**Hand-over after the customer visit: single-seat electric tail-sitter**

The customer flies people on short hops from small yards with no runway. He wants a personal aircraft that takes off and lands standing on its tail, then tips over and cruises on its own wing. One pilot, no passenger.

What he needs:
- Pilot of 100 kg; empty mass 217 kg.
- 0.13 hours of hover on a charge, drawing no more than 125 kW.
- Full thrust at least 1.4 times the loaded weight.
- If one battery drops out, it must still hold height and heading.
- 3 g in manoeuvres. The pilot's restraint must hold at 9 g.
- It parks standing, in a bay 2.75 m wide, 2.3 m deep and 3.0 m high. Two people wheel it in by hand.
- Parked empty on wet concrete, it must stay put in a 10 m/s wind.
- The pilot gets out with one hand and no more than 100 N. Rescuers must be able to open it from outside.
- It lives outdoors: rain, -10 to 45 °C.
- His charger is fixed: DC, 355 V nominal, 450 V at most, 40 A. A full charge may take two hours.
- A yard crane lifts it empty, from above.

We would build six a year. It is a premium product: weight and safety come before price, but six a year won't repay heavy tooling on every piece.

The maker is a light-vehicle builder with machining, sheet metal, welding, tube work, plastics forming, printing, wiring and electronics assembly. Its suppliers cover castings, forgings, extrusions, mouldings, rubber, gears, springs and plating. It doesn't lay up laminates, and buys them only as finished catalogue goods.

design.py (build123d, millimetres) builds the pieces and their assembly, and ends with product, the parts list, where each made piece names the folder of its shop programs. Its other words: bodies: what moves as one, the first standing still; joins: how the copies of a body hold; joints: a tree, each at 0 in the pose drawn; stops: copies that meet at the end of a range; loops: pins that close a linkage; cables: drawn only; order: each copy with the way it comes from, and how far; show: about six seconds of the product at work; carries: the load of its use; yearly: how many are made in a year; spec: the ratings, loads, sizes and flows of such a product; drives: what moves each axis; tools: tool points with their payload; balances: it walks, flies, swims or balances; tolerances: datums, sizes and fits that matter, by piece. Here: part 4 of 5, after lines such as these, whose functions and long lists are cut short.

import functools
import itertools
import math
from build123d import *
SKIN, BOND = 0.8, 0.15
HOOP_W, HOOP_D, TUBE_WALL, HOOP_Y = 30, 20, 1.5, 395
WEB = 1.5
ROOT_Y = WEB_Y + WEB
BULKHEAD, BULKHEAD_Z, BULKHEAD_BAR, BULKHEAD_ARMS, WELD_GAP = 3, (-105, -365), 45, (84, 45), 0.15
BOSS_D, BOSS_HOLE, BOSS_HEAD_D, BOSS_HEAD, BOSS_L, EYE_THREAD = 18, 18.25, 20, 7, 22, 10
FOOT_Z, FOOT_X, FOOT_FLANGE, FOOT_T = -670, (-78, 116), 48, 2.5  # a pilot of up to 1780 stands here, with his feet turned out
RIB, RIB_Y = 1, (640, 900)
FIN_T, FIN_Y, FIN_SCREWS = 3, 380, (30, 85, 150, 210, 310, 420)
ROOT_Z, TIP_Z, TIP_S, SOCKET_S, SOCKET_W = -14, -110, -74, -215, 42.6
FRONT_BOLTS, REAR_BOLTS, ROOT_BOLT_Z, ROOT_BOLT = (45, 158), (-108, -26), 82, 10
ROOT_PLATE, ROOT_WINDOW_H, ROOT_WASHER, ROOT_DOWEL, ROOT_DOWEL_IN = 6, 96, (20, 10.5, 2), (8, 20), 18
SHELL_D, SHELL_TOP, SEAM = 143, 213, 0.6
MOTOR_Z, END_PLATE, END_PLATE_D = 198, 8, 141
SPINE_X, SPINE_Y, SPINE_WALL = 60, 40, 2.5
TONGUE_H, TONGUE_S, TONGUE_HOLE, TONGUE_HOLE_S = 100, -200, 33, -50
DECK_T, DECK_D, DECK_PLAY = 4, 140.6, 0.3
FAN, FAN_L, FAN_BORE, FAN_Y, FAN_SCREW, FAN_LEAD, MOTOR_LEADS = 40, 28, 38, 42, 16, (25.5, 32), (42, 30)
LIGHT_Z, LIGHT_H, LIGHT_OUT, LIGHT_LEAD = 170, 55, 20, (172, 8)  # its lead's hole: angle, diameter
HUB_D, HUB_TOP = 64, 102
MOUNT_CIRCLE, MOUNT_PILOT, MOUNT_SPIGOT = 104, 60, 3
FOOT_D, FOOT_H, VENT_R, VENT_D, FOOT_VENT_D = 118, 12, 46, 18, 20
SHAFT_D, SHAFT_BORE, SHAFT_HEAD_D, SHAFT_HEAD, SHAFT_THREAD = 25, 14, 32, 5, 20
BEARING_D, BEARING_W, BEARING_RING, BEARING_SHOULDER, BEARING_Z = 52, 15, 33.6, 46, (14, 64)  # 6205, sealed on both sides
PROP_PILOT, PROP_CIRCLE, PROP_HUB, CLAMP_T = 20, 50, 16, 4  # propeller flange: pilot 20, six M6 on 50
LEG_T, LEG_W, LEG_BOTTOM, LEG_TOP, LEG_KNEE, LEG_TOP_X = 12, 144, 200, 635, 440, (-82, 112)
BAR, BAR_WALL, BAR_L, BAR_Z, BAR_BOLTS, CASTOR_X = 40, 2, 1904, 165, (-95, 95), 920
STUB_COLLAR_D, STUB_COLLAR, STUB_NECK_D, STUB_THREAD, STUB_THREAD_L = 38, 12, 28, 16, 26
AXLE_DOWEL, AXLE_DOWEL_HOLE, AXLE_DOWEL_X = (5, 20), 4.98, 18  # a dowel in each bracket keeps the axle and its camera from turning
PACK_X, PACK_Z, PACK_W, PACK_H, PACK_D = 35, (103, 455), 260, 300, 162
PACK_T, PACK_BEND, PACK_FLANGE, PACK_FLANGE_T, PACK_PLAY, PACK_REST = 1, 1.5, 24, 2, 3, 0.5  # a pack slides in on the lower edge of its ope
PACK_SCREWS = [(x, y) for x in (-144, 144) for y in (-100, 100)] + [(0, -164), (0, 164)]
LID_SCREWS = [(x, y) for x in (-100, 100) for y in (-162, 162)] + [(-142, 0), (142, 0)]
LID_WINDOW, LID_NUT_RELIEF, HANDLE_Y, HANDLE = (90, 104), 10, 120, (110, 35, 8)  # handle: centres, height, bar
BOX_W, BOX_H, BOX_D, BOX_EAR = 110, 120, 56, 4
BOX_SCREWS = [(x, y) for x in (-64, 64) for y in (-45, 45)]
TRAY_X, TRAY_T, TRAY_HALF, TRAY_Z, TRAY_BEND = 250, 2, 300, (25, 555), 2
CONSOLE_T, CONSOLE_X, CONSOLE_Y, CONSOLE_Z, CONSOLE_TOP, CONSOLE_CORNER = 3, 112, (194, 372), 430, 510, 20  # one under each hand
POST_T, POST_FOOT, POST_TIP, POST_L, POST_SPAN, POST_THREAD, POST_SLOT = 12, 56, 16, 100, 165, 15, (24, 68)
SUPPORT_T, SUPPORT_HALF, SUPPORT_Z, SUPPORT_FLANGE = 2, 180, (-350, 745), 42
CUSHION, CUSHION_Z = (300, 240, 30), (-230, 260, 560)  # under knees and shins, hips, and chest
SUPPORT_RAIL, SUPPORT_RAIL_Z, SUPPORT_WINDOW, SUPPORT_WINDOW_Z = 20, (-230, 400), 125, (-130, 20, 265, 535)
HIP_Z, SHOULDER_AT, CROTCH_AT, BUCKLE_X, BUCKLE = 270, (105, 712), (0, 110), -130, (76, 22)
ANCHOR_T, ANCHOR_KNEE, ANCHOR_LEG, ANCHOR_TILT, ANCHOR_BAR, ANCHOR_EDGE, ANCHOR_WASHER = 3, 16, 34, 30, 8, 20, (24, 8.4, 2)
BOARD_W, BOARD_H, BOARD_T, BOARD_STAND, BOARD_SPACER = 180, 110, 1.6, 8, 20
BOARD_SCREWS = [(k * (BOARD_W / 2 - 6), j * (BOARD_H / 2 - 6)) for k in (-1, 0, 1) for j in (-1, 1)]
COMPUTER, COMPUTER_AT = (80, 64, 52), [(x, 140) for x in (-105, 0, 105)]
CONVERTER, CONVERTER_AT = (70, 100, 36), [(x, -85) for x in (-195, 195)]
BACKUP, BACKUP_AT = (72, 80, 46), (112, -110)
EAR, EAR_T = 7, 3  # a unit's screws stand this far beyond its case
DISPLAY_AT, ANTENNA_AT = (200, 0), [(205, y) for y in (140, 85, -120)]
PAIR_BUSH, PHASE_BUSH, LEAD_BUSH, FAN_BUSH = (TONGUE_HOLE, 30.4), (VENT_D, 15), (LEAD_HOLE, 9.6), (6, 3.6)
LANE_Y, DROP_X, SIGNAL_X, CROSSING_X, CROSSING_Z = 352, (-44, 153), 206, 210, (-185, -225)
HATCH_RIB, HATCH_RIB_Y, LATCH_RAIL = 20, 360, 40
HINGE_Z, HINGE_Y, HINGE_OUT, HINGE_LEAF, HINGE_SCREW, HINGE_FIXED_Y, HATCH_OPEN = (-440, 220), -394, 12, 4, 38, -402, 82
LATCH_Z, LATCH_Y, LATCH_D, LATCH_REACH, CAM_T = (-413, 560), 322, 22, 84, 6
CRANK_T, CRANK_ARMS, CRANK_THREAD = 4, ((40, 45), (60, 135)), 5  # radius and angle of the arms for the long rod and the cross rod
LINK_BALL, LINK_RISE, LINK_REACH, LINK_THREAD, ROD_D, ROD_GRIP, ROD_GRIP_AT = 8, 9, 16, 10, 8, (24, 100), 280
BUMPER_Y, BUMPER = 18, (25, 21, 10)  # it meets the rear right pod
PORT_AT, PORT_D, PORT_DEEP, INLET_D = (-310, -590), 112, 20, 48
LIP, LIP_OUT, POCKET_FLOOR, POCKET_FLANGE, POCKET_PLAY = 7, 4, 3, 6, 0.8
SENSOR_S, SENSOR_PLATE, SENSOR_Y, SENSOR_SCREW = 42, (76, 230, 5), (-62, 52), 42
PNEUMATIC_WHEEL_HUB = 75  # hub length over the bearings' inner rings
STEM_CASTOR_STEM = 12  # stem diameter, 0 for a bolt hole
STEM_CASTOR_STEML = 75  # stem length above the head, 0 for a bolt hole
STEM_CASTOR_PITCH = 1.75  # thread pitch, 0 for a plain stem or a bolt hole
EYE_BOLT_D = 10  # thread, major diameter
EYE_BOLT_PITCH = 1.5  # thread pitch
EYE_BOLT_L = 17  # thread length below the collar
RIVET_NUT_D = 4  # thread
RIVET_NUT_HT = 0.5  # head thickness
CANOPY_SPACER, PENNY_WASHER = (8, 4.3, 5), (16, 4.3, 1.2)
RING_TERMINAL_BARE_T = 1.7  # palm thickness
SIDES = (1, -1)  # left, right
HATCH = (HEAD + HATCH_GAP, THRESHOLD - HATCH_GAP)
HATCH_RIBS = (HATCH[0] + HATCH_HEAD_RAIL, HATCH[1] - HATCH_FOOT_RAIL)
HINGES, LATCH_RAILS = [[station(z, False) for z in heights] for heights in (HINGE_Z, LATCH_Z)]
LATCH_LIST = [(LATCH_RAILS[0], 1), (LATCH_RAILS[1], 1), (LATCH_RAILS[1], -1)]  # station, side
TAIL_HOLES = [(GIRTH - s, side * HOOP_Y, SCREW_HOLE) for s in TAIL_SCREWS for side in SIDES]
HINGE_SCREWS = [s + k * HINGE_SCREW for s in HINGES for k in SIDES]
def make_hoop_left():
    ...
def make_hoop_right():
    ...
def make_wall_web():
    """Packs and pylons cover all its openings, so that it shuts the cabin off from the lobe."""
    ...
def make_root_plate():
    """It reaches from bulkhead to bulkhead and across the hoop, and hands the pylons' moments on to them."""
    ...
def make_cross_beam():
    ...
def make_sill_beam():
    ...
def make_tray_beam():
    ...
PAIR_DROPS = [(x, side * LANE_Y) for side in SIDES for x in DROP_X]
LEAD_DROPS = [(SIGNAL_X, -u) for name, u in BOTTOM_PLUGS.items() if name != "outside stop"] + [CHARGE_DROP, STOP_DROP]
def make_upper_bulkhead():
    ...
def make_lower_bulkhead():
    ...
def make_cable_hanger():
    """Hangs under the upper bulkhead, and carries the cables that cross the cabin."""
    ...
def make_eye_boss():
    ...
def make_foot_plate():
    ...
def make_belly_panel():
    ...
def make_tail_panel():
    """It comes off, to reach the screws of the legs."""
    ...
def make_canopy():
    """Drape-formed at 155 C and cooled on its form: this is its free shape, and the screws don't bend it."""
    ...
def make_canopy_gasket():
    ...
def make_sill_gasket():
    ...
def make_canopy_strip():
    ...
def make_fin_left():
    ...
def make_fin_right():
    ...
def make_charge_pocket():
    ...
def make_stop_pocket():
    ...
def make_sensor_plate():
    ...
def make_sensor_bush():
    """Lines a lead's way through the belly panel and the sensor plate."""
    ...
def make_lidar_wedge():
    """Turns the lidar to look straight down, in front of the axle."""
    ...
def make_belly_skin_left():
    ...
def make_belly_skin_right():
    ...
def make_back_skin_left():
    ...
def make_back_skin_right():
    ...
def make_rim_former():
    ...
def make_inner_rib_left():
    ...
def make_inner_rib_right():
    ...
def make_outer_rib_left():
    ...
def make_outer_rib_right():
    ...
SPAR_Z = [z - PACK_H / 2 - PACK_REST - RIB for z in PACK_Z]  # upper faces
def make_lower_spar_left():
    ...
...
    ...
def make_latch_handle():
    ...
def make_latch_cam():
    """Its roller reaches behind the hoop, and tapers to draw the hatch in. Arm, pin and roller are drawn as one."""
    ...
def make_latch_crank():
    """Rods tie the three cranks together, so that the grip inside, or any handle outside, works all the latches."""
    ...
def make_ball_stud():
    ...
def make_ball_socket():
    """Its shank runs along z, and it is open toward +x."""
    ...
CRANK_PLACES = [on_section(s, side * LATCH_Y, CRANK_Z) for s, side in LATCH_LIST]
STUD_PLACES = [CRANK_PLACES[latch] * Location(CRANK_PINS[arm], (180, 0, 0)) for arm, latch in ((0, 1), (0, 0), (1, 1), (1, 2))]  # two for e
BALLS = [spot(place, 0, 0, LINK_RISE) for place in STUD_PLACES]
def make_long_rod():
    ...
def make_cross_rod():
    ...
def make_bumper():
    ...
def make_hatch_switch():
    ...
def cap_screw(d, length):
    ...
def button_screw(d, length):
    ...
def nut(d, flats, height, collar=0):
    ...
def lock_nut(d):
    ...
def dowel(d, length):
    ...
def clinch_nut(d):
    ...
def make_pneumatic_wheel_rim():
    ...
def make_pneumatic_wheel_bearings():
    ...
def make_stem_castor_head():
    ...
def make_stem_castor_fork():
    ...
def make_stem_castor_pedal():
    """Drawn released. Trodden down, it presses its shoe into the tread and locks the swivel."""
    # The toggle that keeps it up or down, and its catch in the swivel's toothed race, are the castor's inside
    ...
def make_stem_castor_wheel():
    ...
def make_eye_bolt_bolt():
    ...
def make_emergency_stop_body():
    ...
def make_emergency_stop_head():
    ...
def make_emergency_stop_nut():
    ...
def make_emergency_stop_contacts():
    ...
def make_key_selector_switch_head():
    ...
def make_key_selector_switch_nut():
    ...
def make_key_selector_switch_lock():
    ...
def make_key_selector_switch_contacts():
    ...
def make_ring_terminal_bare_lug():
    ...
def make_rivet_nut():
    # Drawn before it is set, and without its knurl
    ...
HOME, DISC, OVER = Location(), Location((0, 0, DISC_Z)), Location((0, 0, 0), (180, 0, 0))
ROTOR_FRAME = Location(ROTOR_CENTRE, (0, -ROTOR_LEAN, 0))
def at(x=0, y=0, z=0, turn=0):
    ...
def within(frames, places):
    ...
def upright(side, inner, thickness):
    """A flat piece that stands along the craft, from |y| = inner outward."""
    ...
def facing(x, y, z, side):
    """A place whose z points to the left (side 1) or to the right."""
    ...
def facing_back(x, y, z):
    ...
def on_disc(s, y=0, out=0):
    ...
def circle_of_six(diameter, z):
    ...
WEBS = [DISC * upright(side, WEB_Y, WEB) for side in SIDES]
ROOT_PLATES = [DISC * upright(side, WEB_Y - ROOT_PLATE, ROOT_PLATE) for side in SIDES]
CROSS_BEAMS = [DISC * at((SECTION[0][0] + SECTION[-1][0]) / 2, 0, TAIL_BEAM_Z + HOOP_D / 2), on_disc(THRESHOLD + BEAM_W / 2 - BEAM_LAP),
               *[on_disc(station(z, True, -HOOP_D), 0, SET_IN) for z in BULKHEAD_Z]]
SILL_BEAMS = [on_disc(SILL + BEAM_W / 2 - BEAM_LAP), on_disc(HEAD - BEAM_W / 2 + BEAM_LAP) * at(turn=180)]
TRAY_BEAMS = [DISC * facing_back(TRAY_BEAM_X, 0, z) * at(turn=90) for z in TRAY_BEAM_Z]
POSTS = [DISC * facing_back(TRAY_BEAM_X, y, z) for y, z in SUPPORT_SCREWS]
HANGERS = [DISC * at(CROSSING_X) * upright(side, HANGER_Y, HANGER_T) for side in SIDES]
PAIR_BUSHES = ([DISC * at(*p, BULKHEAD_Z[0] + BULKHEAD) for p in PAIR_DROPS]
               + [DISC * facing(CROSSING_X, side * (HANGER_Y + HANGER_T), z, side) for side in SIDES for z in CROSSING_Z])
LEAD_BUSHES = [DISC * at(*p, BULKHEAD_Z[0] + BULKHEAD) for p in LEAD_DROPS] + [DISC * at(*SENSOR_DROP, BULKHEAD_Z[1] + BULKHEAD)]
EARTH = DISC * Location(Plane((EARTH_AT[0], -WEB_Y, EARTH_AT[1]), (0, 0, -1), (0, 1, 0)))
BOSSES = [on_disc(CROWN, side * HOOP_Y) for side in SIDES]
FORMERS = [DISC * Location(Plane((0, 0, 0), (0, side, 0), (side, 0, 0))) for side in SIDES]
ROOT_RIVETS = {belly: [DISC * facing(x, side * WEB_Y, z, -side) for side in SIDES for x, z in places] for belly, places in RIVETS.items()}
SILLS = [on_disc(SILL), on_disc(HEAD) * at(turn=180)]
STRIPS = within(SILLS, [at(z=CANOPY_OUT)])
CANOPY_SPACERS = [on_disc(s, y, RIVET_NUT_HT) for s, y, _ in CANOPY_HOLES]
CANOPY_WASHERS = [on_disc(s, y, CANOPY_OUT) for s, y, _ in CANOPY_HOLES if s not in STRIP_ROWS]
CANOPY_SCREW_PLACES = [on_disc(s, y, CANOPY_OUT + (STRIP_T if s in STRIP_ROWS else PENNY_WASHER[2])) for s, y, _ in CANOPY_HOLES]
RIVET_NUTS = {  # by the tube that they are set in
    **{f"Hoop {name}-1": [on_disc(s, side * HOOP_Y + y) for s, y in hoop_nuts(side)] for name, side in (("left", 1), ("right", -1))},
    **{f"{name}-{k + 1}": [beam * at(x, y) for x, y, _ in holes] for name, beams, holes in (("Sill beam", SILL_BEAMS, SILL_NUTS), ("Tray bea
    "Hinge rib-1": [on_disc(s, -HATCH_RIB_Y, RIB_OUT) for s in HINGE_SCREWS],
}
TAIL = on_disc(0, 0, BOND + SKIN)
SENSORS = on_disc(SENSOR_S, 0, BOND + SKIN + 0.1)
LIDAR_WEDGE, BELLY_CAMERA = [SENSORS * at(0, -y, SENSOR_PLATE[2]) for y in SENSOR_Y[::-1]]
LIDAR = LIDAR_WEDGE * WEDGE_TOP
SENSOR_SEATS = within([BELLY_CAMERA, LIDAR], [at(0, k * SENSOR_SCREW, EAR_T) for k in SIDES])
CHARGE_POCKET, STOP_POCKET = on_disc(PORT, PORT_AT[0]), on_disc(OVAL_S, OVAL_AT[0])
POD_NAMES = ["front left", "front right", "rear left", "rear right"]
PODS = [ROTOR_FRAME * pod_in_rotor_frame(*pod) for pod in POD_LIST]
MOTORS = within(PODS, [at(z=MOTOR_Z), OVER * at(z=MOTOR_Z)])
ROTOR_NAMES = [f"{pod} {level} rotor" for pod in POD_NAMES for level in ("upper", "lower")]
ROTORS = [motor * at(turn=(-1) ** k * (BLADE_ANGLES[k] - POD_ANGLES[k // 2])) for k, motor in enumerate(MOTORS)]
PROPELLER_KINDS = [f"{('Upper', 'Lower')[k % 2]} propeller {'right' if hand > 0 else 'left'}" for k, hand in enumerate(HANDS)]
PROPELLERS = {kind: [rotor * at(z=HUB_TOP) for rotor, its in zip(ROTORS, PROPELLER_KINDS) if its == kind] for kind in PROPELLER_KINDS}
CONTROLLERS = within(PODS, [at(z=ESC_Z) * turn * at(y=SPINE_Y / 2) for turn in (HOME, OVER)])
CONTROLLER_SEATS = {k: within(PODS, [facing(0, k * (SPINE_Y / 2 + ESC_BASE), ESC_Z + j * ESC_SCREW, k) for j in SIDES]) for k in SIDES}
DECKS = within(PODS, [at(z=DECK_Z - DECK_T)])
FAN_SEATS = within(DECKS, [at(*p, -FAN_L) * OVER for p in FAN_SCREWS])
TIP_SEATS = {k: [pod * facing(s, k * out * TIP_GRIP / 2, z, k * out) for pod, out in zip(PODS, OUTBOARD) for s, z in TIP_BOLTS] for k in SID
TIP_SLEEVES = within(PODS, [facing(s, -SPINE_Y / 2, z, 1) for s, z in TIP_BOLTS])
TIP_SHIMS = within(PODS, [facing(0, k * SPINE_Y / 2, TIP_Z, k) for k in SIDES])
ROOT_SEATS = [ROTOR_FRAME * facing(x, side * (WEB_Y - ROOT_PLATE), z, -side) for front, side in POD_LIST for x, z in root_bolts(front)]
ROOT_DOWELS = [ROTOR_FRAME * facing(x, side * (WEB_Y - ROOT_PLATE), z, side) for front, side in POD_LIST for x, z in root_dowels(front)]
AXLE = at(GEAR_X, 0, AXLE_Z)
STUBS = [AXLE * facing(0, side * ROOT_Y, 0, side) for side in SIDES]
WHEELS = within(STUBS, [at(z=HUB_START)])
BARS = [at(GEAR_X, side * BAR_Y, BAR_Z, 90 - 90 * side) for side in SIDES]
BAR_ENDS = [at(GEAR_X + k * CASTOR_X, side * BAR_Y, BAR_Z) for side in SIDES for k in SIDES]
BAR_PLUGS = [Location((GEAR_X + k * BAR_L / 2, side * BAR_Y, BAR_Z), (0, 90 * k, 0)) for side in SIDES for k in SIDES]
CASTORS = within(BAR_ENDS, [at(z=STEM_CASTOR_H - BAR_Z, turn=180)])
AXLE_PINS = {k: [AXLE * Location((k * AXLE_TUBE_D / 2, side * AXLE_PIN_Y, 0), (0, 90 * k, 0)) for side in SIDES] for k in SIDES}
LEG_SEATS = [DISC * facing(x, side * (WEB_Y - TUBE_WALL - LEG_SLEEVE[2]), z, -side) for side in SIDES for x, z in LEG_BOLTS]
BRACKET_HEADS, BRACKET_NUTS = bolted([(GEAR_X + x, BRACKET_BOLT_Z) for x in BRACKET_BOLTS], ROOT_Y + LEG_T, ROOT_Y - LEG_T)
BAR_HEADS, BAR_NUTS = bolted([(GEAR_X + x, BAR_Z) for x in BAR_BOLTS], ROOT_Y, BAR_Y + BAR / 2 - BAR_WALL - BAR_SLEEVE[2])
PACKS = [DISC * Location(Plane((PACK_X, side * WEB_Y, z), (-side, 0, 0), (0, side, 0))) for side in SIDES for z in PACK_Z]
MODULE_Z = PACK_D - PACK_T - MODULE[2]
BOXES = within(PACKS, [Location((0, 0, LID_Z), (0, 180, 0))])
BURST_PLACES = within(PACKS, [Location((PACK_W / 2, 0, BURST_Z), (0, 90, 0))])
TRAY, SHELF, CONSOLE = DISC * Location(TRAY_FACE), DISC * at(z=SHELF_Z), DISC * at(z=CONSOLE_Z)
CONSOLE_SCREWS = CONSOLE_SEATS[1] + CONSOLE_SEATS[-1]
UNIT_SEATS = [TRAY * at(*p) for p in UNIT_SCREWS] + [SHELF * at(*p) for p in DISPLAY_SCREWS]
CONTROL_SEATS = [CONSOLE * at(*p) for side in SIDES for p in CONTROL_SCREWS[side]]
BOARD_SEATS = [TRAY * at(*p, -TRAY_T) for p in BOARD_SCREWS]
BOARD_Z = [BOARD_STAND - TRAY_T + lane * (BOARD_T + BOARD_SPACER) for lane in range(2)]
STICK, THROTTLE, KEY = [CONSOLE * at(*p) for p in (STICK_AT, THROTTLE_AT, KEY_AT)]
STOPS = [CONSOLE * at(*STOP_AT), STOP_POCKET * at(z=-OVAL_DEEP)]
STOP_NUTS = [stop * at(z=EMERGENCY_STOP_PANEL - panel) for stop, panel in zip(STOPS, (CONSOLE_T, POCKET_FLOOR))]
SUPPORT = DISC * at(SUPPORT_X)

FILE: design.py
SUPPORT_RAILS, ANCHOR_RAILS = [[SUPPORT * facing_back(0, 0, z) * at(turn=90) for z in heights] for heights in (SUPPORT_RAIL_Z, (CROTCH_AT[1], SHOULDER_AT[1]))]
ANCHORS = within([SUPPORT], ANCHOR_PLACES)
HIP_ANCHORS, RAIL_ANCHORS = ANCHORS[:2], ANCHORS[2:]
RAIL_BACKS = within(RAIL_ANCHORS, [OVER * at(z=SUPPORT_T + HOOP_D)])
ANCHOR_BACKS = within(HIP_ANCHORS, [OVER * at(z=SUPPORT_T)]) + RAIL_BACKS

# Hatch
HINGE_PLACES = [on_disc(s, HINGE_Y) for s in HINGES]
LATCHES = [on_disc(s, side * LATCH_Y) * at(turn=90 - 90 * side) for s, side in LATCH_LIST]
BUMPER_PLACE = on_disc(LATCH_RAILS[0], BUMPER_Y, HATCH_OUT)
RIB_PLUGS = [on_disc(s, side * HATCH_RIB_Y, RIB_OUT - HATCH_RIB / 2) * Rotation(0, -90 * k, 0) for side in SIDES[::-1] for s, k in zip(HATCH_RIBS, SIDES)]
HATCH_SWITCH = on_disc(LATCH_RAILS[1] - 24.5, HOOP_Y, -HOOP_D - 0.1)  # it senses the cam of the latch beside it
CRANKS, STUDS = within([DISC], CRANK_PLACES), within([DISC], STUD_PLACES)
LOWER_CRANK = CRANKS[0] * at(z=CRANK_T, turn=2 * CRANK_ARMS[0][1]) * OVER  # turned over, so that its spare arm swings clear of the bulkhead


def ball_socket(k):
    """It looks along its rod to the other ball, and is open toward its stud."""
    along_rod = (BALLS[k + (-1) ** k] - BALLS[k]).normalized()
    to_stud = STUD_PLACES[k].position - BALLS[k]
    return DISC * Location(Plane(BALLS[k], to_stud - along_rod * to_stud.dot(along_rod), along_rod))


SOCKETS = [ball_socket(k) for k in range(4)]
LONG_ROD, CROSS_ROD = within(SOCKETS[::2], [at(z=LINK_REACH)])


def fitted(piece, places):
    return [place * piece for place in places]


if __name__ == "__main__":
    m4x8, m4x12, m4x16, m6x10, m8_nut = button_screw(4, 8), button_screw(4, 12), button_screw(4, 16), button_screw(6, 10), lock_nut(8)
    assembly = Compound(children=[
        DISC * at(y=HOOP_Y) * make_hoop_left(),  # Hoop left-1
        DISC * at(y=-HOOP_Y) * make_hoop_right(),  # Hoop right-1
        *fitted(make_wall_web(), WEBS),  # Wall web
        *fitted(make_root_plate(), ROOT_PLATES),  # Root plate
        *fitted(make_cross_beam(), CROSS_BEAMS),  # Cross beam
        *fitted(make_sill_beam(), SILL_BEAMS),  # Sill beam
        *fitted(make_tray_beam(), TRAY_BEAMS),  # Tray beam
        *fitted(make_support_post(), POSTS),  # Support post
        DISC * at(z=BULKHEAD_Z[0]) * make_upper_bulkhead(),  # Upper bulkhead-1
        DISC * at(z=BULKHEAD_Z[1]) * make_lower_bulkhead(),  # Lower bulkhead-1
        *fitted(make_cable_hanger(), HANGERS),  # Cable hanger
        *fitted(snap_bush(*PAIR_BUSH, BULKHEAD), PAIR_BUSHES),  # Pair bush
        *fitted(snap_bush(*LEAD_BUSH, BULKHEAD), LEAD_BUSHES),  # Lead bush
        EARTH * OVER * at(z=WEB) * clinch_nut(6),  # Earth nut-1
        EARTH * make_ring_terminal_bare_lug(),  # Earth lug-1
        EARTH * at(z=RING_TERMINAL_BARE_T) * m6x10,  # Earth screw, thread lock-1
        *fitted(make_rivet_nut(), [place for places in RIVET_NUTS.values() for place in places]),  # Rivet nut
        DISC * at(sum(FOOT_X) / 2, 0, FOOT_Z) * make_foot_plate(),  # Foot plate-1
        *fitted(make_eye_boss(), BOSSES),  # Eye boss
        *fitted(make_eye_bolt_bolt(), within(BOSSES, [at(z=BOSS_HEAD)])),  # Lifting eye
        DISC * make_belly_panel(),  # Belly panel-1
        DISC * make_tail_panel(),  # Tail panel-1
        *fitted(m4x12, [on_disc(s, y, RIVET_NUT_HT + SKIN) for s, y, _ in TAIL_HOLES]),  # Tail screw, thread lock
        *fitted(make_canopy_gasket(), [DISC * at(y=side * HOOP_Y) for side in SIDES]),  # Canopy gasket
        *fitted(make_sill_gasket(), SILLS),  # Sill gasket
        DISC * make_canopy(),  # Canopy-1
        *fitted(make_canopy_strip(), STRIPS),  # Canopy strip
        *fitted(sleeve(*CANOPY_SPACER), CANOPY_SPACERS),  # Canopy spacer
        *fitted(sleeve(*PENNY_WASHER), CANOPY_WASHERS),  # Canopy washer
        *fitted(button_screw(4, 20), CANOPY_SCREW_PLACES),  # Canopy screw, nylon patch
        TAIL * make_fin_left(),  # Fin left-1
        TAIL * make_fin_right(),  # Fin right-1
        *fitted(m4x16, [TAIL * at(s, -side * HOOP_Y, FIN_T) for side in SIDES for s in FIN_SCREWS]),  # Fin screw, thread lock
        CHARGE_POCKET * make_charge_pocket(),  # Charge pocket-1
        CHARGE_POCKET * at(z=-PORT_DEEP) * make_charge_inlet(),  # Charge inlet-1
        CHARGE_POCKET * at(z=-PORT_DEEP - POCKET_FLOOR) * OVER * nut(INLET_D, 58, 7),  # Charge inlet nut-1
        STOP_POCKET * make_stop_pocket(),  # Stop pocket-1
        SENSORS * make_sensor_plate(),  # Sensor plate-1
        *fitted(make_sensor_bush(), [on_disc(SENSOR_S, y, BOND) for y in SENSOR_Y]),  # Sensor bush
        LIDAR_WEDGE * make_lidar_wedge(),  # Lidar wedge-1
        LIDAR * make_lidar(),  # Lidar-1
        BELLY_CAMERA * make_belly_camera(),  # Belly camera-1
        *fitted(m4x8, SENSOR_SEATS),  # Sensor screw, nylon patch
        *fitted(make_rim_former(), FORMERS),  # Rim former
        DISC * upright(1, RIB_Y[0], RIB) * make_inner_rib_left(),  # Inner rib left-1
        DISC * upright(-1, RIB_Y[0], RIB) * make_inner_rib_right(),  # Inner rib right-1
        DISC * upright(1, RIB_Y[1], RIB) * make_outer_rib_left(),  # Outer rib left-1
        DISC * upright(-1, RIB_Y[1], RIB) * make_outer_rib_right(),  # Outer rib right-1
        DISC * at(z=SPAR_Z[0] - RIB) * make_lower_spar_left(),  # Lower spar left-1
        DISC * at(z=SPAR_Z[0]) * OVER * make_lower_spar_right(),  # Lower spar right-1
        DISC * at(z=SPAR_Z[1] - RIB) * make_upper_spar_left(),  # Upper spar left-1
        DISC * at(z=SPAR_Z[1]) * OVER * make_upper_spar_right(),  # Upper spar right-1
        DISC * make_belly_skin_left(),  # Belly skin left-1
        DISC * make_belly_skin_right(),  # Belly skin right-1
        DISC * at(turn=180) * make_back_skin_left(),  # Back skin left-1
        DISC * at(turn=180) * make_back_skin_right(),  # Back skin right-1
        *fitted(blind_rivet(True), ROOT_RIVETS[True]),  # Root rivet
        *fitted(blind_rivet(False), ROOT_RIVETS[False]),  # Back root rivet
        ROTOR_FRAME * make_front_pylon_left(),  # Front pylon left-1
        ROTOR_FRAME * make_front_pylon_right(),  # Front pylon right-1
        ROTOR_FRAME * make_rear_pylon_left(),  # Rear pylon left-1
        ROTOR_FRAME * make_rear_pylon_right(),  # Rear pylon right-1
        *fitted(sleeve(*ROOT_WASHER), ROOT_SEATS),  # Root washer
        *fitted(cap_screw(ROOT_BOLT, 25), within(ROOT_SEATS, [at(z=ROOT_WASHER[2])])),  # Root screw, thread lock
        *fitted(dowel(*ROOT_DOWEL), ROOT_DOWELS),  # Root dowel
        *fitted(button_screw(8, 60), TIP_SEATS[1]),  # Tip bolt
        *fitted(m8_nut, TIP_SEATS[-1]),  # Tip nut
        *fitted(make_pod_spine(), PODS),  # Pod spine
        *fitted(make_pod_tongue(), within(PODS, [at(z=TIP_Z)])),  # Pod tongue
        *fitted(make_tip_sleeve(), TIP_SLEEVES),  # Tip sleeve
        *fitted(make_tip_shim(), TIP_SHIMS),  # Tip shim
        *fitted(make_end_plate(), MOTORS),  # End plate
        *fitted(make_fan_deck(), DECKS),  # Fan deck
        *fitted(make_controller_fan(), within(DECKS, [at(y=k * FAN_Y) for k in SIDES])),  # Controller fan
        *fitted(cap_screw(3, 35), FAN_SEATS),  # Fan screw, nylon patch
        *fitted(snap_bush(*PHASE_BUSH, DECK_T), within(DECKS, [at(MOTOR_LEADS[0], -MOTOR_LEADS[1], DECK_T)])),  # Deck bush
        *fitted(snap_bush(*FAN_BUSH, DECK_T), within(DECKS, [at(FAN_LEAD[0], k * FAN_LEAD[1], turn=90) * OVER for k in SIDES])),  # Fan bush
        *fitted(make_pod_shell(), PODS),  # Pod shell
        *fitted(m4x8, within(PODS, [radial(angle, SHELL_D / 2, z) for angle, z in SHELL_HOLES])),  # Shell screw, thread lock
        *fitted(make_pod_light(), within(PODS, [at(z=LIGHT_Z)])),  # Pod light
        *fitted(make_motor_controller(), CONTROLLERS),  # Motor controller
        *fitted(cap_screw(4, 55), CONTROLLER_SEATS[1]),  # Controller bolt
        *fitted(lock_nut(4), CONTROLLER_SEATS[-1]),  # Controller nut
        *fitted(snap_bush(*PAIR_BUSH, SPINE_WALL), within(PODS, [at(TONGUE_HOLE_S, 0, TIP_Z + TONGUE_H / 2)])),  # Tongue bush
        *fitted(snap_bush(*PHASE_BUSH, END_PLATE), within(MOTORS, [at(VENT_R, 0, -END_PLATE) * OVER])),  # Motor bush
        *fitted(make_stator_carrier(), MOTORS),  # Stator carrier
        *fitted(make_stator(), MOTORS),  # Stator
        *fitted(cap_screw(6, 20), within(within(MOTORS, circle_of_six(MOUNT_CIRCLE, -END_PLATE)), [OVER])),  # Motor screw, thread lock
        *fitted(make_bearing_outer(), within(MOTORS, [at(z=z) for z in BEARING_Z])),  # Bearing outer ring
        *fitted(make_bearing_inner(), within(MOTORS, [at(z=z) for z in BEARING_Z])),  # Bearing inner ring
        *fitted(make_bearing_spacer(), within(MOTORS, [at(z=BEARING_Z[0] + BEARING_W)])),  # Bearing spacer
        *fitted(make_support_ring(), within(MOTORS, [at(z=CARRIER_TOP)])),  # Support ring
        *fitted(make_motor_shaft(), ROTORS),  # Motor shaft
        *fitted(make_shaft_nut(), within(ROTORS, [at(z=BEARING_Z[0]) * OVER])),  # Shaft nut
        *fitted(make_rotor_bell(), ROTORS),  # Rotor bell
        *fitted(make_magnet_ring(), ROTORS),  # Magnet ring
        *fitted(make_upper_propeller_right(), PROPELLERS["Upper propeller right"]),  # Upper propeller right
        *fitted(make_upper_propeller_left(), PROPELLERS["Upper propeller left"]),  # Upper propeller left
        *fitted(make_lower_propeller_right(), PROPELLERS["Lower propeller right"]),  # Lower propeller right
        *fitted(make_lower_propeller_left(), PROPELLERS["Lower propeller left"]),  # Lower propeller left
        *fitted(make_clamp_plate(), within(ROTORS, [at(z=HUB_TOP + PROP_HUB)])),  # Clamp plate
        *fitted(button_screw(6, 35), within(ROTORS, circle_of_six(PROP_CIRCLE, HUB_TOP + PROP_HUB + CLAMP_T))),  # Propeller screw, thread lock
        *fitted(make_gear_leg(), [upright(side, ROOT_Y, LEG_T) for side in SIDES]),  # Gear leg
        *fitted(make_leg_sleeve(), within(LEG_SEATS, [OVER])),  # Leg sleeve
        *fitted(cap_screw(8, 45), LEG_SEATS),  # Leg screw, thread lock
        *fitted(make_axle_bracket(), [AXLE * upright(side, ROOT_Y - LEG_T, LEG_T) for side in SIDES]),  # Axle bracket
        *fitted(dowel(*AXLE_DOWEL), within(STUBS, [at(AXLE_DOWEL_X, 0, -LEG_T)])),  # Axle dowel
        *fitted(button_screw(8, 35), BRACKET_HEADS),  # Bracket bolt
        *fitted(m8_nut, BRACKET_NUTS),  # Bracket nut
        AXLE * facing(0, 0, 0, 1) * make_axle_tube(),  # Axle tube-1
        *fitted(make_stub_axle(), STUBS),  # Stub axle
        *fitted(cap_screw(6, 40), AXLE_PINS[1]),  # Axle bolt
        *fitted(lock_nut(6), AXLE_PINS[-1]),  # Axle nut
        AXLE * make_gear_camera(),  # Gear camera-1
        *fitted(make_pneumatic_wheel_bearings(), WHEELS),  # Wheel bearings
        *fitted(make_pneumatic_wheel_rim(), WHEELS),  # Wheel rim
        *fitted(make_tyre(), WHEELS),  # Tyre
        *fitted(lock_nut(STUB_THREAD), within(WHEELS, [at(z=PNEUMATIC_WHEEL_HUB)])),  # Wheel nut
        *fitted(make_outrigger_bar(), BARS),  # Outrigger bar
        *fitted(cap_screw(8, 65), BAR_HEADS),  # Bar bolt
        *fitted(make_bar_sleeve(), within(BAR_NUTS, [OVER])),  # Bar sleeve
        *fitted(m8_nut, BAR_NUTS),  # Bar nut
        *fitted(tube_plug(BAR, BAR_WALL, 5), BAR_PLUGS),  # Bar plug
        *fitted(make_castor_spacer(), CASTORS),  # Castor spacer
        *fitted(make_stem_castor_head(), CASTORS),  # Castor head
        *fitted(make_stem_castor_fork(), CASTORS),  # Castor fork
        *fitted(make_stem_castor_wheel(), CASTORS),  # Castor wheel
        *fitted(make_stem_castor_pedal(), CASTORS),  # Castor brake pedal
        *fitted(lock_nut(STEM_CASTOR_STEM), within(BAR_ENDS, [at(z=BAR / 2)])),  # Castor nut
        *fitted(make_battery_case(), PACKS),  # Battery case
        *fitted(make_case_end(), within(PACKS, [upright(k, PACK_H / 2 - PACK_T, PACK_T) for k in SIDES])),  # Case end
        *fitted(make_case_flange(), within(PACKS, [at(z=-PACK_FLANGE_T)])),  # Case flange
        *fitted(make_burst_disc(), BURST_PLACES),  # Burst disc
        *fitted(make_battery_module(), within(PACKS, [at(z=MODULE_Z, turn=turn) for turn in (0, 180)])),  # Battery module
        *fitted(make_battery_pad(), within(PACKS, [at(z=-PACK_FLANGE_T)])),  # Battery pad
        *fitted(make_battery_lid(), within(PACKS, [at(z=LID_Z)])),  # Battery lid
        *fitted(clinch_nut(4), within(PACKS, [at(*p) for p in LID_SCREWS])),  # Lid nut
        *fitted(m4x8, within(BOXES, [at(*p) for p in LID_SCREWS])),  # Lid screw, thread lock
        *fitted(make_pack_handle(), within(BOXES, [at(*HANDLE_SCREWS[1])])),  # Pack handle
        *fitted(m4x8, within(PACKS, [at(*p, -PACK_FLANGE_T) for p in HANDLE_SCREWS])),  # Handle screw, thread lock
        *fitted(make_contactor_box(), BOXES),  # Contactor box
        *fitted(clinch_nut(4), within(PACKS, [at(*p, -PACK_FLANGE_T) for p in BOX_SCREWS])),  # Box nut
        *fitted(m4x8, within(BOXES, [at(*p, BOX_EAR) for p in BOX_SCREWS])),  # Box screw, nylon patch
        *fitted(clinch_nut(6), within(PACKS, [at(*p, WEB) for p in PACK_SCREWS])),  # Pack nut
        *fitted(m6x10, within(BOXES, [at(*p) for p in PACK_SCREWS])),  # Pack screw, thread lock
        DISC * make_avionics_tray(),  # Avionics tray-1
        *fitted(m4x12, [TRAY * at(*p) for p in TRAY_SEATS if p not in CONSOLE_SCREWS]),  # Tray screw, thread lock
        *fitted(clinch_nut(4), within(UNIT_SEATS, [OVER * at(z=TRAY_T)])),  # Unit nut
        *fitted(m4x8, within(UNIT_SEATS, [at(z=EAR_T)])),  # Unit screw, nylon patch
        *fitted(make_flight_computer(), [TRAY * at(*p) for p in COMPUTER_AT]),  # Flight computer
        *fitted(make_converter(), [TRAY * at(*p) for p in CONVERTER_AT]),  # Converter
        TRAY * at(*BACKUP_AT) * make_backup_battery(),  # Backup battery-1
        *fitted(sleeve(4.2, 3, BOARD_STAND), BOARD_SEATS),  # Board standoff
        *fitted(make_power_board(), [TRAY * at(z=z) for z in BOARD_Z]),  # Power board
        *fitted(make_board_spacer(), [TRAY * at(*p, BOARD_Z[0] + BOARD_T) for p in BOARD_SCREWS]),  # Board spacer, thread lock
        *fitted(cap_screw(3, 6), [TRAY * at(*p, BOARD_Z[1] + BOARD_T) for p in BOARD_SCREWS]),  # Board screw, thread lock
        SHELF * at(*DISPLAY_AT) * make_display(),  # Display-1
        *fitted(make_antenna(), [SHELF * at(*p) for p in ANTENNA_AT]),  # Antenna
        DISC * make_console_left(),  # Console left-1
        DISC * make_console_right(),  # Console right-1
        *fitted(m4x16, [TRAY * at(*p, CONSOLE_T) for p in CONSOLE_SCREWS]),  # Console screw, thread lock
        *fitted(clinch_nut(4), within(CONTROL_SEATS, [OVER * at(z=CONSOLE_T)])),  # Control nut
        *fitted(m4x8, within(CONTROL_SEATS, [at(z=EAR_T)])),  # Control screw, nylon patch
        THROTTLE * make_throttle_base(),  # Throttle base-1
        THROTTLE * make_throttle_lever(),  # Throttle lever-1
        STOPS[0] * make_stop_guard(),  # Stop guard-1
        STICK * make_stick_base(),  # Stick base-1
        STICK * make_stick_grip(),  # Stick grip-1
        *fitted(make_emergency_stop_body(), STOPS),  # Stop body
        *fitted(make_emergency_stop_head(), STOPS),  # Stop head
        *fitted(make_emergency_stop_nut(), STOP_NUTS),  # Stop nut
        *fitted(make_emergency_stop_contacts(), STOPS),  # Stop contacts
        KEY * make_key_selector_switch_head(),  # Key switch head-1

        KEY * make_key_selector_switch_lock(),  # Key-1
        KEY * make_key_selector_switch_nut(),  # Key switch nut-1
        KEY * make_key_selector_switch_contacts(),  # Key switch contacts-1
        SUPPORT * make_body_support(),  # Body support-1
        *fitted(make_support_rail(), SUPPORT_RAILS),  # Support rail
        *fitted(make_anchor_rail(), ANCHOR_RAILS),  # Anchor rail
        *fitted(button_screw(6, 12), within(POSTS, [at(z=POST_L + SUPPORT_T)])),  # Support screw, thread lock
        *fitted(make_cushion(), [SUPPORT * facing_back(-SUPPORT_T, 0, z) for z in CUSHION_Z]),  # Cushion
        SUPPORT * make_harness(),  # Harness-1
        *fitted(make_anchor_plate(), ANCHORS),  # Anchor plate
        *fitted(button_screw(8, 20), within(HIP_ANCHORS, [at(z=ANCHOR_T)])),  # Anchor bolt
        *fitted(button_screw(8, 40), within(RAIL_ANCHORS, [at(z=ANCHOR_T)])),  # Anchor rail bolt
        *fitted(make_anchor_sleeve(), within(RAIL_BACKS, [OVER])),  # Anchor sleeve
        *fitted(sleeve(*ANCHOR_WASHER), ANCHOR_BACKS),  # Anchor washer
        *fitted(m8_nut, within(ANCHOR_BACKS, [at(z=ANCHOR_WASHER[2])])),  # Anchor nut
        *fitted(make_hatch_seal(), [DISC * at(y=side * SEAL_Y) for side in SIDES]),  # Hatch seal
        *fitted(make_sill_seal(), [on_disc(HATCH[0]), on_disc(HATCH[1]) * at(turn=180)]),  # Sill seal
        HATCH_SWITCH * make_hatch_switch(),  # Hatch switch-1
        DISC * make_hatch_skin(),  # Hatch skin-1
        DISC * at(y=-HATCH_RIB_Y) * make_hinge_rib(),  # Hinge rib-1
        DISC * at(y=HATCH_RIB_Y) * make_latch_rib(),  # Latch rib-1
        *fitted(tube_plug(HATCH_RIB, TUBE_WALL, 3), RIB_PLUGS),  # Rib plug
        *fitted(make_hatch_rail(), [on_disc(s + k * HATCH_RIB / 2, 0, RIB_OUT) for s, k in zip(HATCH_RIBS, SIDES)]),  # Hatch rail
        *fitted(make_latch_rail(), [on_disc(s, 0, RIB_OUT) for s in LATCH_RAILS]),  # Latch rail
        BUMPER_PLACE * OVER * make_bumper(),  # Hatch bumper-1
        *fitted(make_hinge_fixed(), HINGE_PLACES),  # Hinge fixed leaf
        *fitted(make_hinge_moving(), HINGE_PLACES),  # Hinge moving leaf
        *fitted(m4x16, [on_disc(s, HINGE_FIXED_Y, RIVET_NUT_HT + HINGE_LEAF) for s in HINGE_SCREWS]),  # Hinge frame screw, thread lock
        *fitted(m4x16, [on_disc(s, -HATCH_RIB_Y, HATCH_OUT + HINGE_LEAF) for s in HINGE_SCREWS]),  # Hinge hatch screw, thread lock
        *fitted(make_latch_housing(), LATCHES),  # Latch housing
        *fitted(nut(LATCH_D, 27, 5), within(LATCHES, [at(z=RIB_OUT - HATCH_RIB) * OVER])),  # Latch nut
        *fitted(make_latch_handle(), LATCHES),  # Latch handle
        *fitted(make_latch_cam(), LATCHES),  # Latch cam
        *fitted(make_latch_crank(), [LOWER_CRANK, *CRANKS[1:]]),  # Latch crank
        *fitted(sleeve(*PENNY_WASHER), within(CRANKS, [OVER])),  # Cam washer
        *fitted(m4x8, within(CRANKS, [OVER * at(z=PENNY_WASHER[2])])),  # Cam screw, thread lock
        *fitted(make_ball_stud(), STUDS),  # Ball stud
        *fitted(make_ball_socket(), SOCKETS),  # Ball socket
        LONG_ROD * make_long_rod(),  # Long rod-1
        LONG_ROD * at(z=ROD_GRIP_AT) * sleeve(ROD_GRIP[0], ROD_D + 0.1, ROD_GRIP[1]),  # Release grip-1
        CROSS_ROD * make_cross_rod(),  # Cross rod-1
    ])


# ---------------------------------------------------------------- pieces

def made(material, finish, *names, **more):
    return {name: {"folder": name.lower().replace(" ", "_"), "material": material, "finish": finish, **more} for name in names}


def bought(what, finish, *names, **more):
    return {name: {"bought": what, "finish": finish, **more} for name in names}


def thread(male, d, pitch, start, end):
    return [{"male": male, "d": d, "pitch": pitch, "from": [0, 0, start], "to": [0, 0, end]}]


BLACK, MOULDED, BRIGHT, DARK = "black paint", "black plastic", "zinc steel", "blackened steel"
MOTOR = "frameless outrunner motor 135 x 48, 355 V, 15 kW, 28 kW peak, with N42SH magnets, Hall sensors, index sensor and thermistor"
WHEEL = "pneumatic wheel 3.00-4, 260 x 85, bore 20, 150 kg"  # at 2 bar: harder tyres take weight off the braked castors
CASTOR = "swivel castor with stem 100 x 32, M12 x 75, total-lock brake on wheel and swivel, 80 kg"
STOP = "emergency stop button 16 mm, 30 mm head, twist release, 2 NC"
KEY_SWITCH = "panel key switch 22 mm, 2 positions, maintained, 2 NO + 1 NC"
HINGE = "offset torque hinge 100 mm, 5 N m"
LATCH = "quarter-turn door latch 22 mm with handle and roller cam"  # the rollers' pins run on PTFE grease
WEATHERSTRIP = "self-adhesive hollow D seal 10 x 5, soft EPDM sponge, 50 N/m, by the metre"  # drawn free and not as squeezed
JOYSTICK = "three-axis Hall joystick, spring centred, 28 V, two channels, two CAN"
THRUST_LEVER = "Hall thrust lever with friction, middle detent and two thumb switches, 28 V, two channels, two CAN"
HARNESS = "five-point harness, 48 mm webbing, rotary buckle, sewn-in steel anchor plates for M8"
BALL_JOINT = "angle ball joint, ball 8, studs M5"
INLET = "DC charge inlet 450 V 40 A with weather cap, M48"

PIECES = {
    **made("aluminium 6061-T4", BLACK, "Hoop left", "Hoop right", "Hinge rib", "Latch rib"),
    **made("aluminium 6061-T6", BLACK, "Cross beam", "Sill beam", "Tray beam", "Hatch rail", "Latch rail", "Support rail", "Anchor rail", "Pod spine", "Pod tongue", "Outrigger bar"),
    **made("aluminium 6061-T6", BLACK, "Wall web", "Root plate", "Upper bulkhead", "Lower bulkhead", "Cable hanger", "Support post", "Eye boss", "End plate", "Rim former",
           "Fan deck", "Gear leg", "Axle bracket", "Sensor plate", "Lidar wedge"),
    **made("aluminium 5052-H32", BLACK, "Foot plate", "Canopy strip", "Fin left", "Fin right", "Pod shell", "Body support", "Avionics tray", "Console left", "Console right",
           "Inner rib left", "Inner rib right", "Outer rib left", "Outer rib right", "Lower spar left", "Lower spar right", "Upper spar left", "Upper spar right",
           "Belly skin left", "Belly skin right", "Back skin left", "Back skin right"),
    **made("aluminium 5052-H32", "aluminium", "Belly panel", "Tail panel", "Hatch skin", "Battery case", "Case end", "Case flange", "Battery lid"),
    **made("aluminium A356", BLACK, "Front pylon left", "Front pylon right", "Rear pylon left", "Rear pylon right"),
    **made("aluminium 6061-T6", "black anodised", "Stator carrier", "Rotor bell", "Clamp plate", "Castor spacer"),
    **made("aluminium 6061-T6", "aluminium", "Bearing spacer", "Tip sleeve", "Leg sleeve", "Bar sleeve", "Anchor sleeve", "Latch crank", "Long rod", "Cross rod"),
    **made("alloy steel 42CrMo4", DARK, "Motor shaft", "Stub axle"),
    **made("alloy steel 42CrMo4", BLACK, "Axle tube"),
    **made("PC", "clear", "Canopy"),
    **made("ASA", MOULDED, "Charge pocket", "Stop pocket"),
    **made("ASA", "yellow plastic", "Stop guard"),
    **made("foam", "black rubber", "Canopy gasket", "Sill gasket", "Battery pad"),  # closed-cell EPDM, and silicone in the packs; drawn as cut and not as squeezed
    **made("FR4", "green plastic", "Power board"),
    **bought(MOTOR, "copper", "Stator", material="electrical steel and copper", grams=1750),
    **bought(MOTOR, "steel", "Magnet ring", material="steel and magnets", grams=840),
    **bought("BEARING 6205", "steel", "Bearing outer ring", "Bearing inner ring"),
    **bought("support ring DIN 988 25 x 33 x 2", "steel", "Support ring", material="spring steel", grams=6),
    **{kind: {"bought": f"carbon propeller {'29 x 21' if 'Upper' in kind else '30 x 23 pusher'}, {kind.split()[-1]} hand, balanced", "finish": MOULDED, "material": "carbon laminate", "grams": 300}
       for kind in PROPELLERS},
    **bought("brushless motor controller 450 V, 60 A, 90 A peak, IP67, ducted heat sink, two isolated CAN, fan output, propeller parking", "aluminium", "Motor controller", material="aluminium", grams=850),
    **bought("fan 40 x 40 x 28, 24 V 30 W, IP68, 13 l/s at 600 Pa", MOULDED, "Controller fan", material="PBT-GF30", grams=60),
    **bought("LED position light 28 V 3 W", MOULDED, "Pod light", material="PC", grams=40),
    **bought("lithium battery module 48S, 178 V, 14.5 Ah, with protection and thermistors", "blue plastic", "Battery module", material="lithium cells", grams=11600),
    **bought("battery disconnect unit 450 V 200 A with fuses, contactors, two coil inputs, two isolated CAN, precharge, current sensor, insulation monitor and service plug", "orange plastic", "Contactor box", material="PC V0", grams=900),
    **bought("flight computer 28 V 8 W with inertial units, barometer, satellite receiver, radio, two supply inputs and three isolated CAN", "red paint", "Flight computer", material="aluminium", grams=200),
    **bought("isolated converter 400 V to 28 V, 150 W", "aluminium", "Converter", material="aluminium", grams=330),
    **bought("lithium backup battery 25.9 V 3 Ah, with charger, protection and thermistor", MOULDED, "Backup battery", material="lithium cells", grams=450),
    **bought("flight display 7 inch, 28 V 8 W, two CAN", MOULDED, "Display", material="ABS", grams=420),
    **bought("satellite and radio antenna, self-adhesive", "white plastic", "Antenna", material="ASA", grams=40),
    **bought("lidar altimeter 28 V 3 W, CAN", MOULDED, "Lidar", material="ABS", grams=110),
    **bought("landing camera 28 V 3 W", MOULDED, "Belly camera", material="ABS", grams=140),
    **bought("landing camera 28 V 2 W, on a tube saddle", "dark grey plastic", "Gear camera", material="ABS", grams=120),
    **bought("inductive proximity switch 28 V", MOULDED, "Hatch switch", material="ABS", grams=12),
    **bought(JOYSTICK, MOULDED, "Stick base", material="PA6-GF30", grams=160),
    **bought(JOYSTICK, MOULDED, "Stick grip", material="PA6-GF30", grams=90),
    **bought(THRUST_LEVER, MOULDED, "Throttle base", material="PA6-GF30", grams=150),
    **bought(THRUST_LEVER, MOULDED, "Throttle lever", material="PA6-GF30", grams=70),
    **bought(INLET, MOULDED, "Charge inlet", material="PA6-GF30", grams=160, threads=thread(True, INLET_D, 1.5, 0, -14)),
    **bought(INLET, MOULDED, "Charge inlet nut", material="PA6-GF30", grams=8, threads=thread(False, INLET_D, 1.5, 0, 7)),
    **bought(STOP, "yellow plastic", "Stop body", material="PA6", grams=5, threads=thread(True, 16, 1, -9.5, -0.5)),
    **bought(STOP, "red plastic", "Stop head", material="PA6", grams=6),
    **bought(STOP, MOULDED, "Stop nut", material="PA6", grams=1.5, threads=thread(False, 16, 1, -5.9, -2)),
    **bought(STOP, MOULDED, "Stop contacts", material="PA6", grams=5),
    **bought(KEY_SWITCH, MOULDED, "Key switch head", material="PA6", grams=12, threads=thread(True, 22, 1.5, -2, -11)),
    **bought(KEY_SWITCH, "chrome", "Key", material="brass", grams=24),
    **bought(KEY_SWITCH, MOULDED, "Key switch nut", material="PA6", grams=2.5, threads=thread(False, 22, 1.5, -3, -7.9)),
    **bought(KEY_SWITCH, MOULDED, "Key switch contacts", material="PA6", grams=41),
    **bought("covered seat cushion 300 x 240 x 30", "dark grey", "Cushion", material="foam", grams=110),
    **bought(HARNESS, "red", "Harness", material="fabric", grams=650),
    **bought(HARNESS, BRIGHT, "Anchor plate", material="zinc steel", grams=62),
    **bought(f"{WEATHERSTRIP}, for the sides", "black rubber", "Hatch seal", material="foam", grams=17),
    **bought(f"{WEATHERSTRIP}, for the sills", "black rubber", "Sill seal", material="foam", grams=8),
    **bought(HINGE, DARK, "Hinge fixed leaf", "Hinge moving leaf", material="stainless steel 304", grams=100),
    **bought(LATCH, BLACK, "Latch housing", material="zinc", grams=60, threads=thread(True, LATCH_D, 1.5, 0, CAM_Z + 0.2)),
    **bought(LATCH, BRIGHT, "Latch nut", material="zinc", grams=9, threads=thread(False, LATCH_D, 1.5, 0, 5)),
    **bought(LATCH, BLACK, "Latch handle", material="aluminium", grams=47, threads=thread(False, 4, 0.7, CRANK_Z, CRANK_Z + 12)),
    **bought(LATCH, "red paint", "Latch cam", material="aluminium", grams=31),
    **bought(BALL_JOINT, BRIGHT, "Ball stud", material="zinc steel", grams=4, threads=thread(True, CRANK_THREAD, 0.8, 0, -CRANK_T)),
    **bought(BALL_JOINT, BRIGHT, "Ball socket", material="zinc steel", grams=11, threads=thread(True, CRANK_THREAD, 0.8, LINK_REACH, LINK_REACH + LINK_THREAD)),
    **bought("foam grip 24 x 100 for an 8 mm rod", "red", "Release grip", material="foam", grams=8),
    **bought("bow handle 8 mm, centres 110, M4", "aluminium", "Pack handle", material="aluminium", grams=21,
             threads=[{"male": False, "d": 4, "pitch": 0.7, "from": [x, 0, 0], "to": [x, 0, 10]} for x in (0, HANDLE[0])]),
    **bought("battery burst disc 66 mm, 0.2 bar, self-adhesive", "aluminium", "Burst disc", material="aluminium", grams=4),
    **bought("epoxy resin, liquid shim", "dark grey plastic", "Tip shim", material="resin", grams=21),
    **bought(WHEEL, "steel", "Wheel bearings", material="bearing steel", grams=242),
    **bought(WHEEL, BLACK, "Wheel rim", material="mild steel S235", grams=814),
    **bought(WHEEL, "black rubber", "Tyre", material="rubber", grams=1080),
    **bought(CASTOR, BRIGHT, "Castor head", material="zinc steel", grams=120, threads=thread(True, STEM_CASTOR_STEM, STEM_CASTOR_PITCH, 0, STEM_CASTOR_STEML)),
    **bought(CASTOR, BRIGHT, "Castor fork", material="zinc steel", grams=155),
    **bought(CASTOR, "dark grey", "Castor wheel", material="rubber", grams=230),
    **bought(CASTOR, BRIGHT, "Castor brake pedal", material="zinc steel", grams=78),
    **bought("tube end plug for tube 40 x 40 x 1-2.5", MOULDED, "Bar plug", material="LDPE", grams=10),
    **bought("tube end plug for tube 20 x 20 x 1-2", MOULDED, "Rib plug", material="LDPE", grams=3),
    **bought("snap bush for a 33 mm hole, 3 mm panel", MOULDED, "Pair bush", material="PA6", grams=2),
    **bought("snap bush for a 33 mm hole, 2.5 mm panel", MOULDED, "Tongue bush", material="PA6", grams=2),
    **bought("snap bush for an 18 mm hole, 8 mm panel", MOULDED, "Motor bush", material="PA6", grams=1.4),
    **bought("snap bush for an 18 mm hole, 4 mm panel", MOULDED, "Deck bush", material="PA6", grams=1.1),
    **bought("snap bush for a 6 mm hole, 4 mm panel", MOULDED, "Fan bush", material="PA6", grams=0.3),
    **bought("snap bush for a 12 mm hole, 3 mm panel", MOULDED, "Lead bush", material="PA6", grams=0.7),
    **bought("flanged bush for a 12 mm hole, 6 long", MOULDED, "Sensor bush", material="PA6", grams=0.4),
    **bought("FOOT 25x10", "black rubber", "Hatch bumper"),
    **bought("bare ring terminal 6 mm2, M6", "tin", "Earth lug", material="copper, tinned", grams=2.1),
    **bought("eye bolt DIN580 M10, 230 kg, steel C15E, zinc-plated", DARK, "Lifting eye", material="forged steel C15E", grams=93, threads=thread(True, EYE_BOLT_D, EYE_BOLT_PITCH, -EYE_BOLT_L, 0)),
    **bought("blind rivet nut M4, reduced head, sheet 0.5-3, steel", BRIGHT, "Rivet nut", material="zinc steel", grams=1.1, threads=thread(False, RIVET_NUT_D, 0.7, -5.5, -10)),
    **bought("aluminium round spacer M4 x 5, plain, outside 8", "aluminium", "Canopy spacer", material="aluminium", grams=0.48),
    **bought("large or penny washer M4, 16 x 1.2, zinc steel", DARK, "Canopy washer", "Cam washer", material="mild steel", grams=1.76),
    **bought("large washer ISO 7093 M8, 24 x 2, zinc steel", BRIGHT, "Anchor washer", material="mild steel", grams=6.2),
    **bought("blind rivet 4 x 6, dome, aluminium, grip 1 to 3", "aluminium", "Root rivet", "Back root rivet", material="aluminium AlMg3.5", grams=0.58),
    **bought("hexagon standoff M3 x 20, male and female", "brass", "Board spacer, thread lock", material="brass", grams=4.3,
             threads=thread(True, 3, 0.5, 0, -6) + thread(False, 3, 0.5, BOARD_SPACER, BOARD_SPACER - 8)),
    **bought("ISO7089 M10", BRIGHT, "Root washer"),
    **bought("ISO2338 5x20", "steel", "Axle dowel"),
    **bought("ISO2338 8x20", "steel", "Root dowel"),
    # Screws that touch polycarbonate or ABS are locked by a nylon patch, since thread lock would crack these
    **bought("ISO7380 M4x8", DARK, "Sensor screw, nylon patch", "Shell screw, thread lock", "Unit screw, nylon patch", "Box screw, nylon patch", "Cam screw, thread lock",
             "Control screw, nylon patch", "Lid screw, thread lock", "Handle screw, thread lock"),
    **bought("ISO7380 M4x12", DARK, "Tail screw, thread lock", "Tray screw, thread lock"),
    **bought("ISO7380 M4x16", DARK, "Fin screw, thread lock", "Console screw, thread lock", "Hinge frame screw, thread lock", "Hinge hatch screw, thread lock"),
    **bought("ISO7380 M4x20", DARK, "Canopy screw, nylon patch"),
    **bought("ISO7380 M6x10", BRIGHT, "Pack screw, thread lock", "Earth screw, thread lock"),
    **bought("ISO7380 M6x12", BRIGHT, "Support screw, thread lock"),
    **bought("ISO7380 M6x35", DARK, "Propeller screw, thread lock"),
    **bought("ISO7380 M8x20", DARK, "Anchor bolt"),
    **bought("ISO7380 M8x35", DARK, "Bracket bolt"),
    **bought("ISO7380 M8x40", DARK, "Anchor rail bolt"),
    **bought("ISO7380 M8x60", DARK, "Tip bolt"),
    **bought("ISO4762 M3x6", BRIGHT, "Board screw, thread lock"),
    **bought("ISO4762 M3x35", BRIGHT, "Fan screw, nylon patch"),
    **bought("ISO4762 M4x55", BRIGHT, "Controller bolt"),
    **bought("ISO4762 M6x20", BRIGHT, "Motor screw, thread lock"),
    **bought("ISO4762 M6x40", DARK, "Axle bolt"),
    **bought("ISO4762 M8x45", DARK, "Leg screw, thread lock"),
    **bought("ISO4762 M8x65", DARK, "Bar bolt"),
    **bought("ISO4762 M10x25", BRIGHT, "Root screw, thread lock"),
    **bought("ISO10511 M4", BRIGHT, "Controller nut"),
    **bought("ISO7040 M6", BRIGHT, "Axle nut"),
    **bought("ISO7040 M8", DARK, "Tip nut", "Bracket nut", "Bar nut", "Anchor nut"),
    **bought("ISO7040 M12", DARK, "Castor nut"),
    **bought("ISO7040 M16", BRIGHT, "Wheel nut"),
    **bought("self-locking bearing lock nut GUK M20 x 1.5, nylon insert", BRIGHT, "Shaft nut", material="zinc steel", grams=32, threads=thread(False, SHAFT_THREAD, 1.5, 0, SHAFT_NUT_H)),
    **bought("CLINCH M6", BRIGHT, "Pack nut", "Earth nut"),
    **bought("CLINCH M4", BRIGHT, "Unit nut", "Control nut", "Lid nut", "Box nut"),
    **bought("STANDOFF M3x8", BRIGHT, "Board standoff"),
}


# ---------------------------------------------------------------- bodies, joins and joints

def copies(name, count, group=0):
    """The names of one group of count copies."""
    return [f"{name}-{group * count + k + 1}" for k in range(count)]


def each(k, *names):
    return [f"{name}-{k + 1}" for name in names]


def joined(how, first, others):
    return [[first, other, how] for other in others]


def aim(frame, *direction):
    return list(spot(frame, *direction) - frame.position)


def hinge(name, frame, axis=(0, 0, 1), point=(0, 0, 0), on="airframe", **more):
    return {"name": name, "type": "hinge", "on": on, "moves": name, "at": list(spot(frame, *point)), "axis": aim(frame, *axis), **more}


SIDE_NAMES, STOP_NAMES, LATCH_NAMES = ["left", "right"], ["cockpit stop", "outside stop"], ["lower latch", "upper left latch", "upper right latch"]
CASTOR_NAMES = [f"{end} {side} castor" for side in SIDE_NAMES for end in ("front", "rear")]
BRAKE_NAMES = [f"{name} brake" for name in CASTOR_NAMES]
PYLON_COPIES = [f"{name.split()[0].title()} pylon {name.split()[1]}-1" for name in POD_NAMES]
PROPELLER_COPIES = [f"{kind}-{PROPELLER_KINDS[:k + 1].count(kind)}" for k, kind in enumerate(PROPELLER_KINDS)]
HOOPS, BULKHEADS, HATCH_FRAME = ["Hoop left-1", "Hoop right-1"], ["Upper bulkhead-1", "Lower bulkhead-1"], ["Hinge rib-1", "Latch rib-1"]
BEAMS, RAILS = copies("Cross beam", 4) + copies("Sill beam", 2) + copies("Tray beam", 2), copies("Hatch rail", 2) + copies("Latch rail", 2)
SKINS = [[f"{face} skin {side}-1" for face in ("Belly", "Back")] for side in SIDE_NAMES]
RIBS, SPARS = [[[f"{name} {side}-1" for name in names] for side in SIDE_NAMES] for names in (("Inner rib", "Outer rib"), ("Lower spar", "Upper spar"))]
CONSOLES = [f"Console {side}-1" for side in SIDE_NAMES]
BACK_RAILS = copies("Support rail", 2) + copies("Anchor rail", 2)
SEALS, GASKETS = copies("Hatch seal", 2) + copies("Sill seal", 2), copies("Canopy gasket", 2) + copies("Sill gasket", 2)
STOP_PARTS, KEY_PARTS = ("Stop body", "Stop head"), ["Key switch head-1", "Key-1"]
NUT_NUMBERS = itertools.count(1)
NUTS_IN = {tube: [f"Rivet nut-{next(NUT_NUMBERS)}" for _ in places] for tube, places in RIVET_NUTS.items()}
PAIR_BUSH_HOLDERS = BULKHEADS[:1] * len(PAIR_DROPS) + [hanger for hanger in copies("Cable hanger", 2) for _ in CROSSING_Z]
LEAD_BUSH_HOLDERS = BULKHEADS[:1] * len(LEAD_DROPS) + BULKHEADS[1:]

BODIES = {
    "airframe": HOOPS,
    **{name: each(k, "Rotor bell", "Magnet ring", "Motor shaft", "Bearing spacer", "Support ring", "Shaft nut", "Clamp plate") + [PROPELLER_COPIES[k]]
       + copies("Bearing inner ring", 2, k) + copies("Propeller screw, thread lock", 6, k) for k, name in enumerate(ROTOR_NAMES)},
    **{f"{side} wheel": each(k, "Wheel rim", "Tyre") for k, side in enumerate(SIDE_NAMES)},
    **{name: each(k, "Castor fork") for k, name in enumerate(CASTOR_NAMES)},
    **{f"{name} wheel": each(k, "Castor wheel") for k, name in enumerate(CASTOR_NAMES)},
    **{name: each(k, "Castor brake pedal") for k, name in enumerate(BRAKE_NAMES)},
    "hatch": ["Hatch skin-1", *HATCH_FRAME, *RAILS, *copies("Rib plug", 4), *copies("Hinge moving leaf", 2), *NUTS_IN["Hinge rib-1"],
              *copies("Hinge hatch screw, thread lock", 4), *copies("Latch housing", 3), *copies("Latch nut", 3), "Hatch bumper-1"],
    **{name: each(k, "Latch handle", "Latch cam", "Latch crank", "Cam washer", "Cam screw, thread lock") + [f"Ball stud-{n}" for n in studs]
       for k, (name, studs) in enumerate(zip(LATCH_NAMES, ([2], [1, 3], [4])))},
    "long rod": ["Long rod-1", "Release grip-1", *copies("Ball socket", 2)],
    "cross rod": ["Cross rod-1", *copies("Ball socket", 2, 1)],
    **{name: each(k, "Stop head") for k, name in enumerate(STOP_NAMES)},
    "stick": ["Stick grip-1"],
    "throttle": ["Throttle lever-1"],
    "key": ["Key-1"],
}

JOINS = [  # welds are TIG; glue is toughened epoxy on metal, retaining compound on the bearings, and adhesive tape on foam, rubber, antennas and burst discs
    *[join for k, hoop_copy in enumerate(HOOPS) for join in joined("weld", hoop_copy, BEAMS + each(k, "Wall web", "Root plate", "Eye boss"))],
    *[join for k, bulkhead_copy in enumerate(BULKHEADS) for join in joined("weld", bulkhead_copy, copies("Root plate", 2) + [f"Cross beam-{k + 3}"])],
    *joined("weld", BULKHEADS[0], copies("Cable hanger", 2)),
    *joined("weld", "Body support-1", BACK_RAILS),
    *[join for k, web in enumerate(copies("Wall web", 2)) for join in joined("weld", web, BULKHEADS + ["Foot plate-1"] + each(k, "Root plate"))],
    *[[post, f"Tray beam-{k % 2 + 1}", "weld"] for k, post in enumerate(copies("Support post", 4))],
    *[join for rib_copy in HATCH_FRAME for join in joined("weld", rib_copy, RAILS)],
    *[join for k in range(4) for join in joined("weld", f"Pod spine-{k + 1}", each(k, "Pod tongue") + copies("End plate", 2, k))],
    *[[*each(k, "Pod spine", "Fan deck"), "weld"] for k in range(4)],
    *[join for k in range(4) for join in joined("glue", f"Pod tongue-{k + 1}", copies("Tip sleeve", 4, k)) + joined("glue", PYLON_COPIES[k], copies("Tip shim", 2, k))],
    *[[seat, seal, "glue"] for seat, seal in zip(HOOPS + ["Sill beam-2", "Cross beam-2"], SEALS)],
    *[[seat, gasket, "glue"] for seat, gasket in zip(HOOPS + copies("Sill beam", 2), GASKETS)],
    *joined("glue", "Belly panel-1", HOOPS + ["Charge pocket-1", "Stop pocket-1", "Sensor plate-1", "Fin left-1", "Fin right-1"]),
    *joined("glue", "Sensor plate-1", ["Lidar wedge-1", *copies("Sensor bush", 2)]),
    *joined("glue", "Hatch skin-1", HATCH_FRAME + RAILS + ["Hatch bumper-1"]),
    *[join for k in range(2) for spar in SPARS[k] for join in joined("weld", spar, each(k, "Wall web") + RIBS[k][:1])],
    *[join for k in range(2) for join in joined("weld", f"Rim former-{k + 1}", each(k, "Wall web") + RIBS[k])],
    # The skins lie on tabs of 18 and flanges of 20 or more; at the rim the wedge between them and the former is filled with epoxy
    *[join for k in range(2) for skin in SKINS[k] for join in joined("glue", skin, each(k, "Rim former", "Wall web") + RIBS[k] + SPARS[k])],
    *[join for k in range(4) for join in joined("weld", f"Battery case-{k + 1}", copies("Case end", 2, k)) + joined("weld", f"Case flange-{k + 1}", each(k, "Battery case") + copies("Case end", 2, k))],
    *[join for k in range(4) for join in joined("glue", f"Battery case-{k + 1}", copies("Battery module", 2, k) + each(k, "Burst disc"))],
    *[[*each(k, "Battery lid", "Battery pad"), "glue"] for k in range(4)],
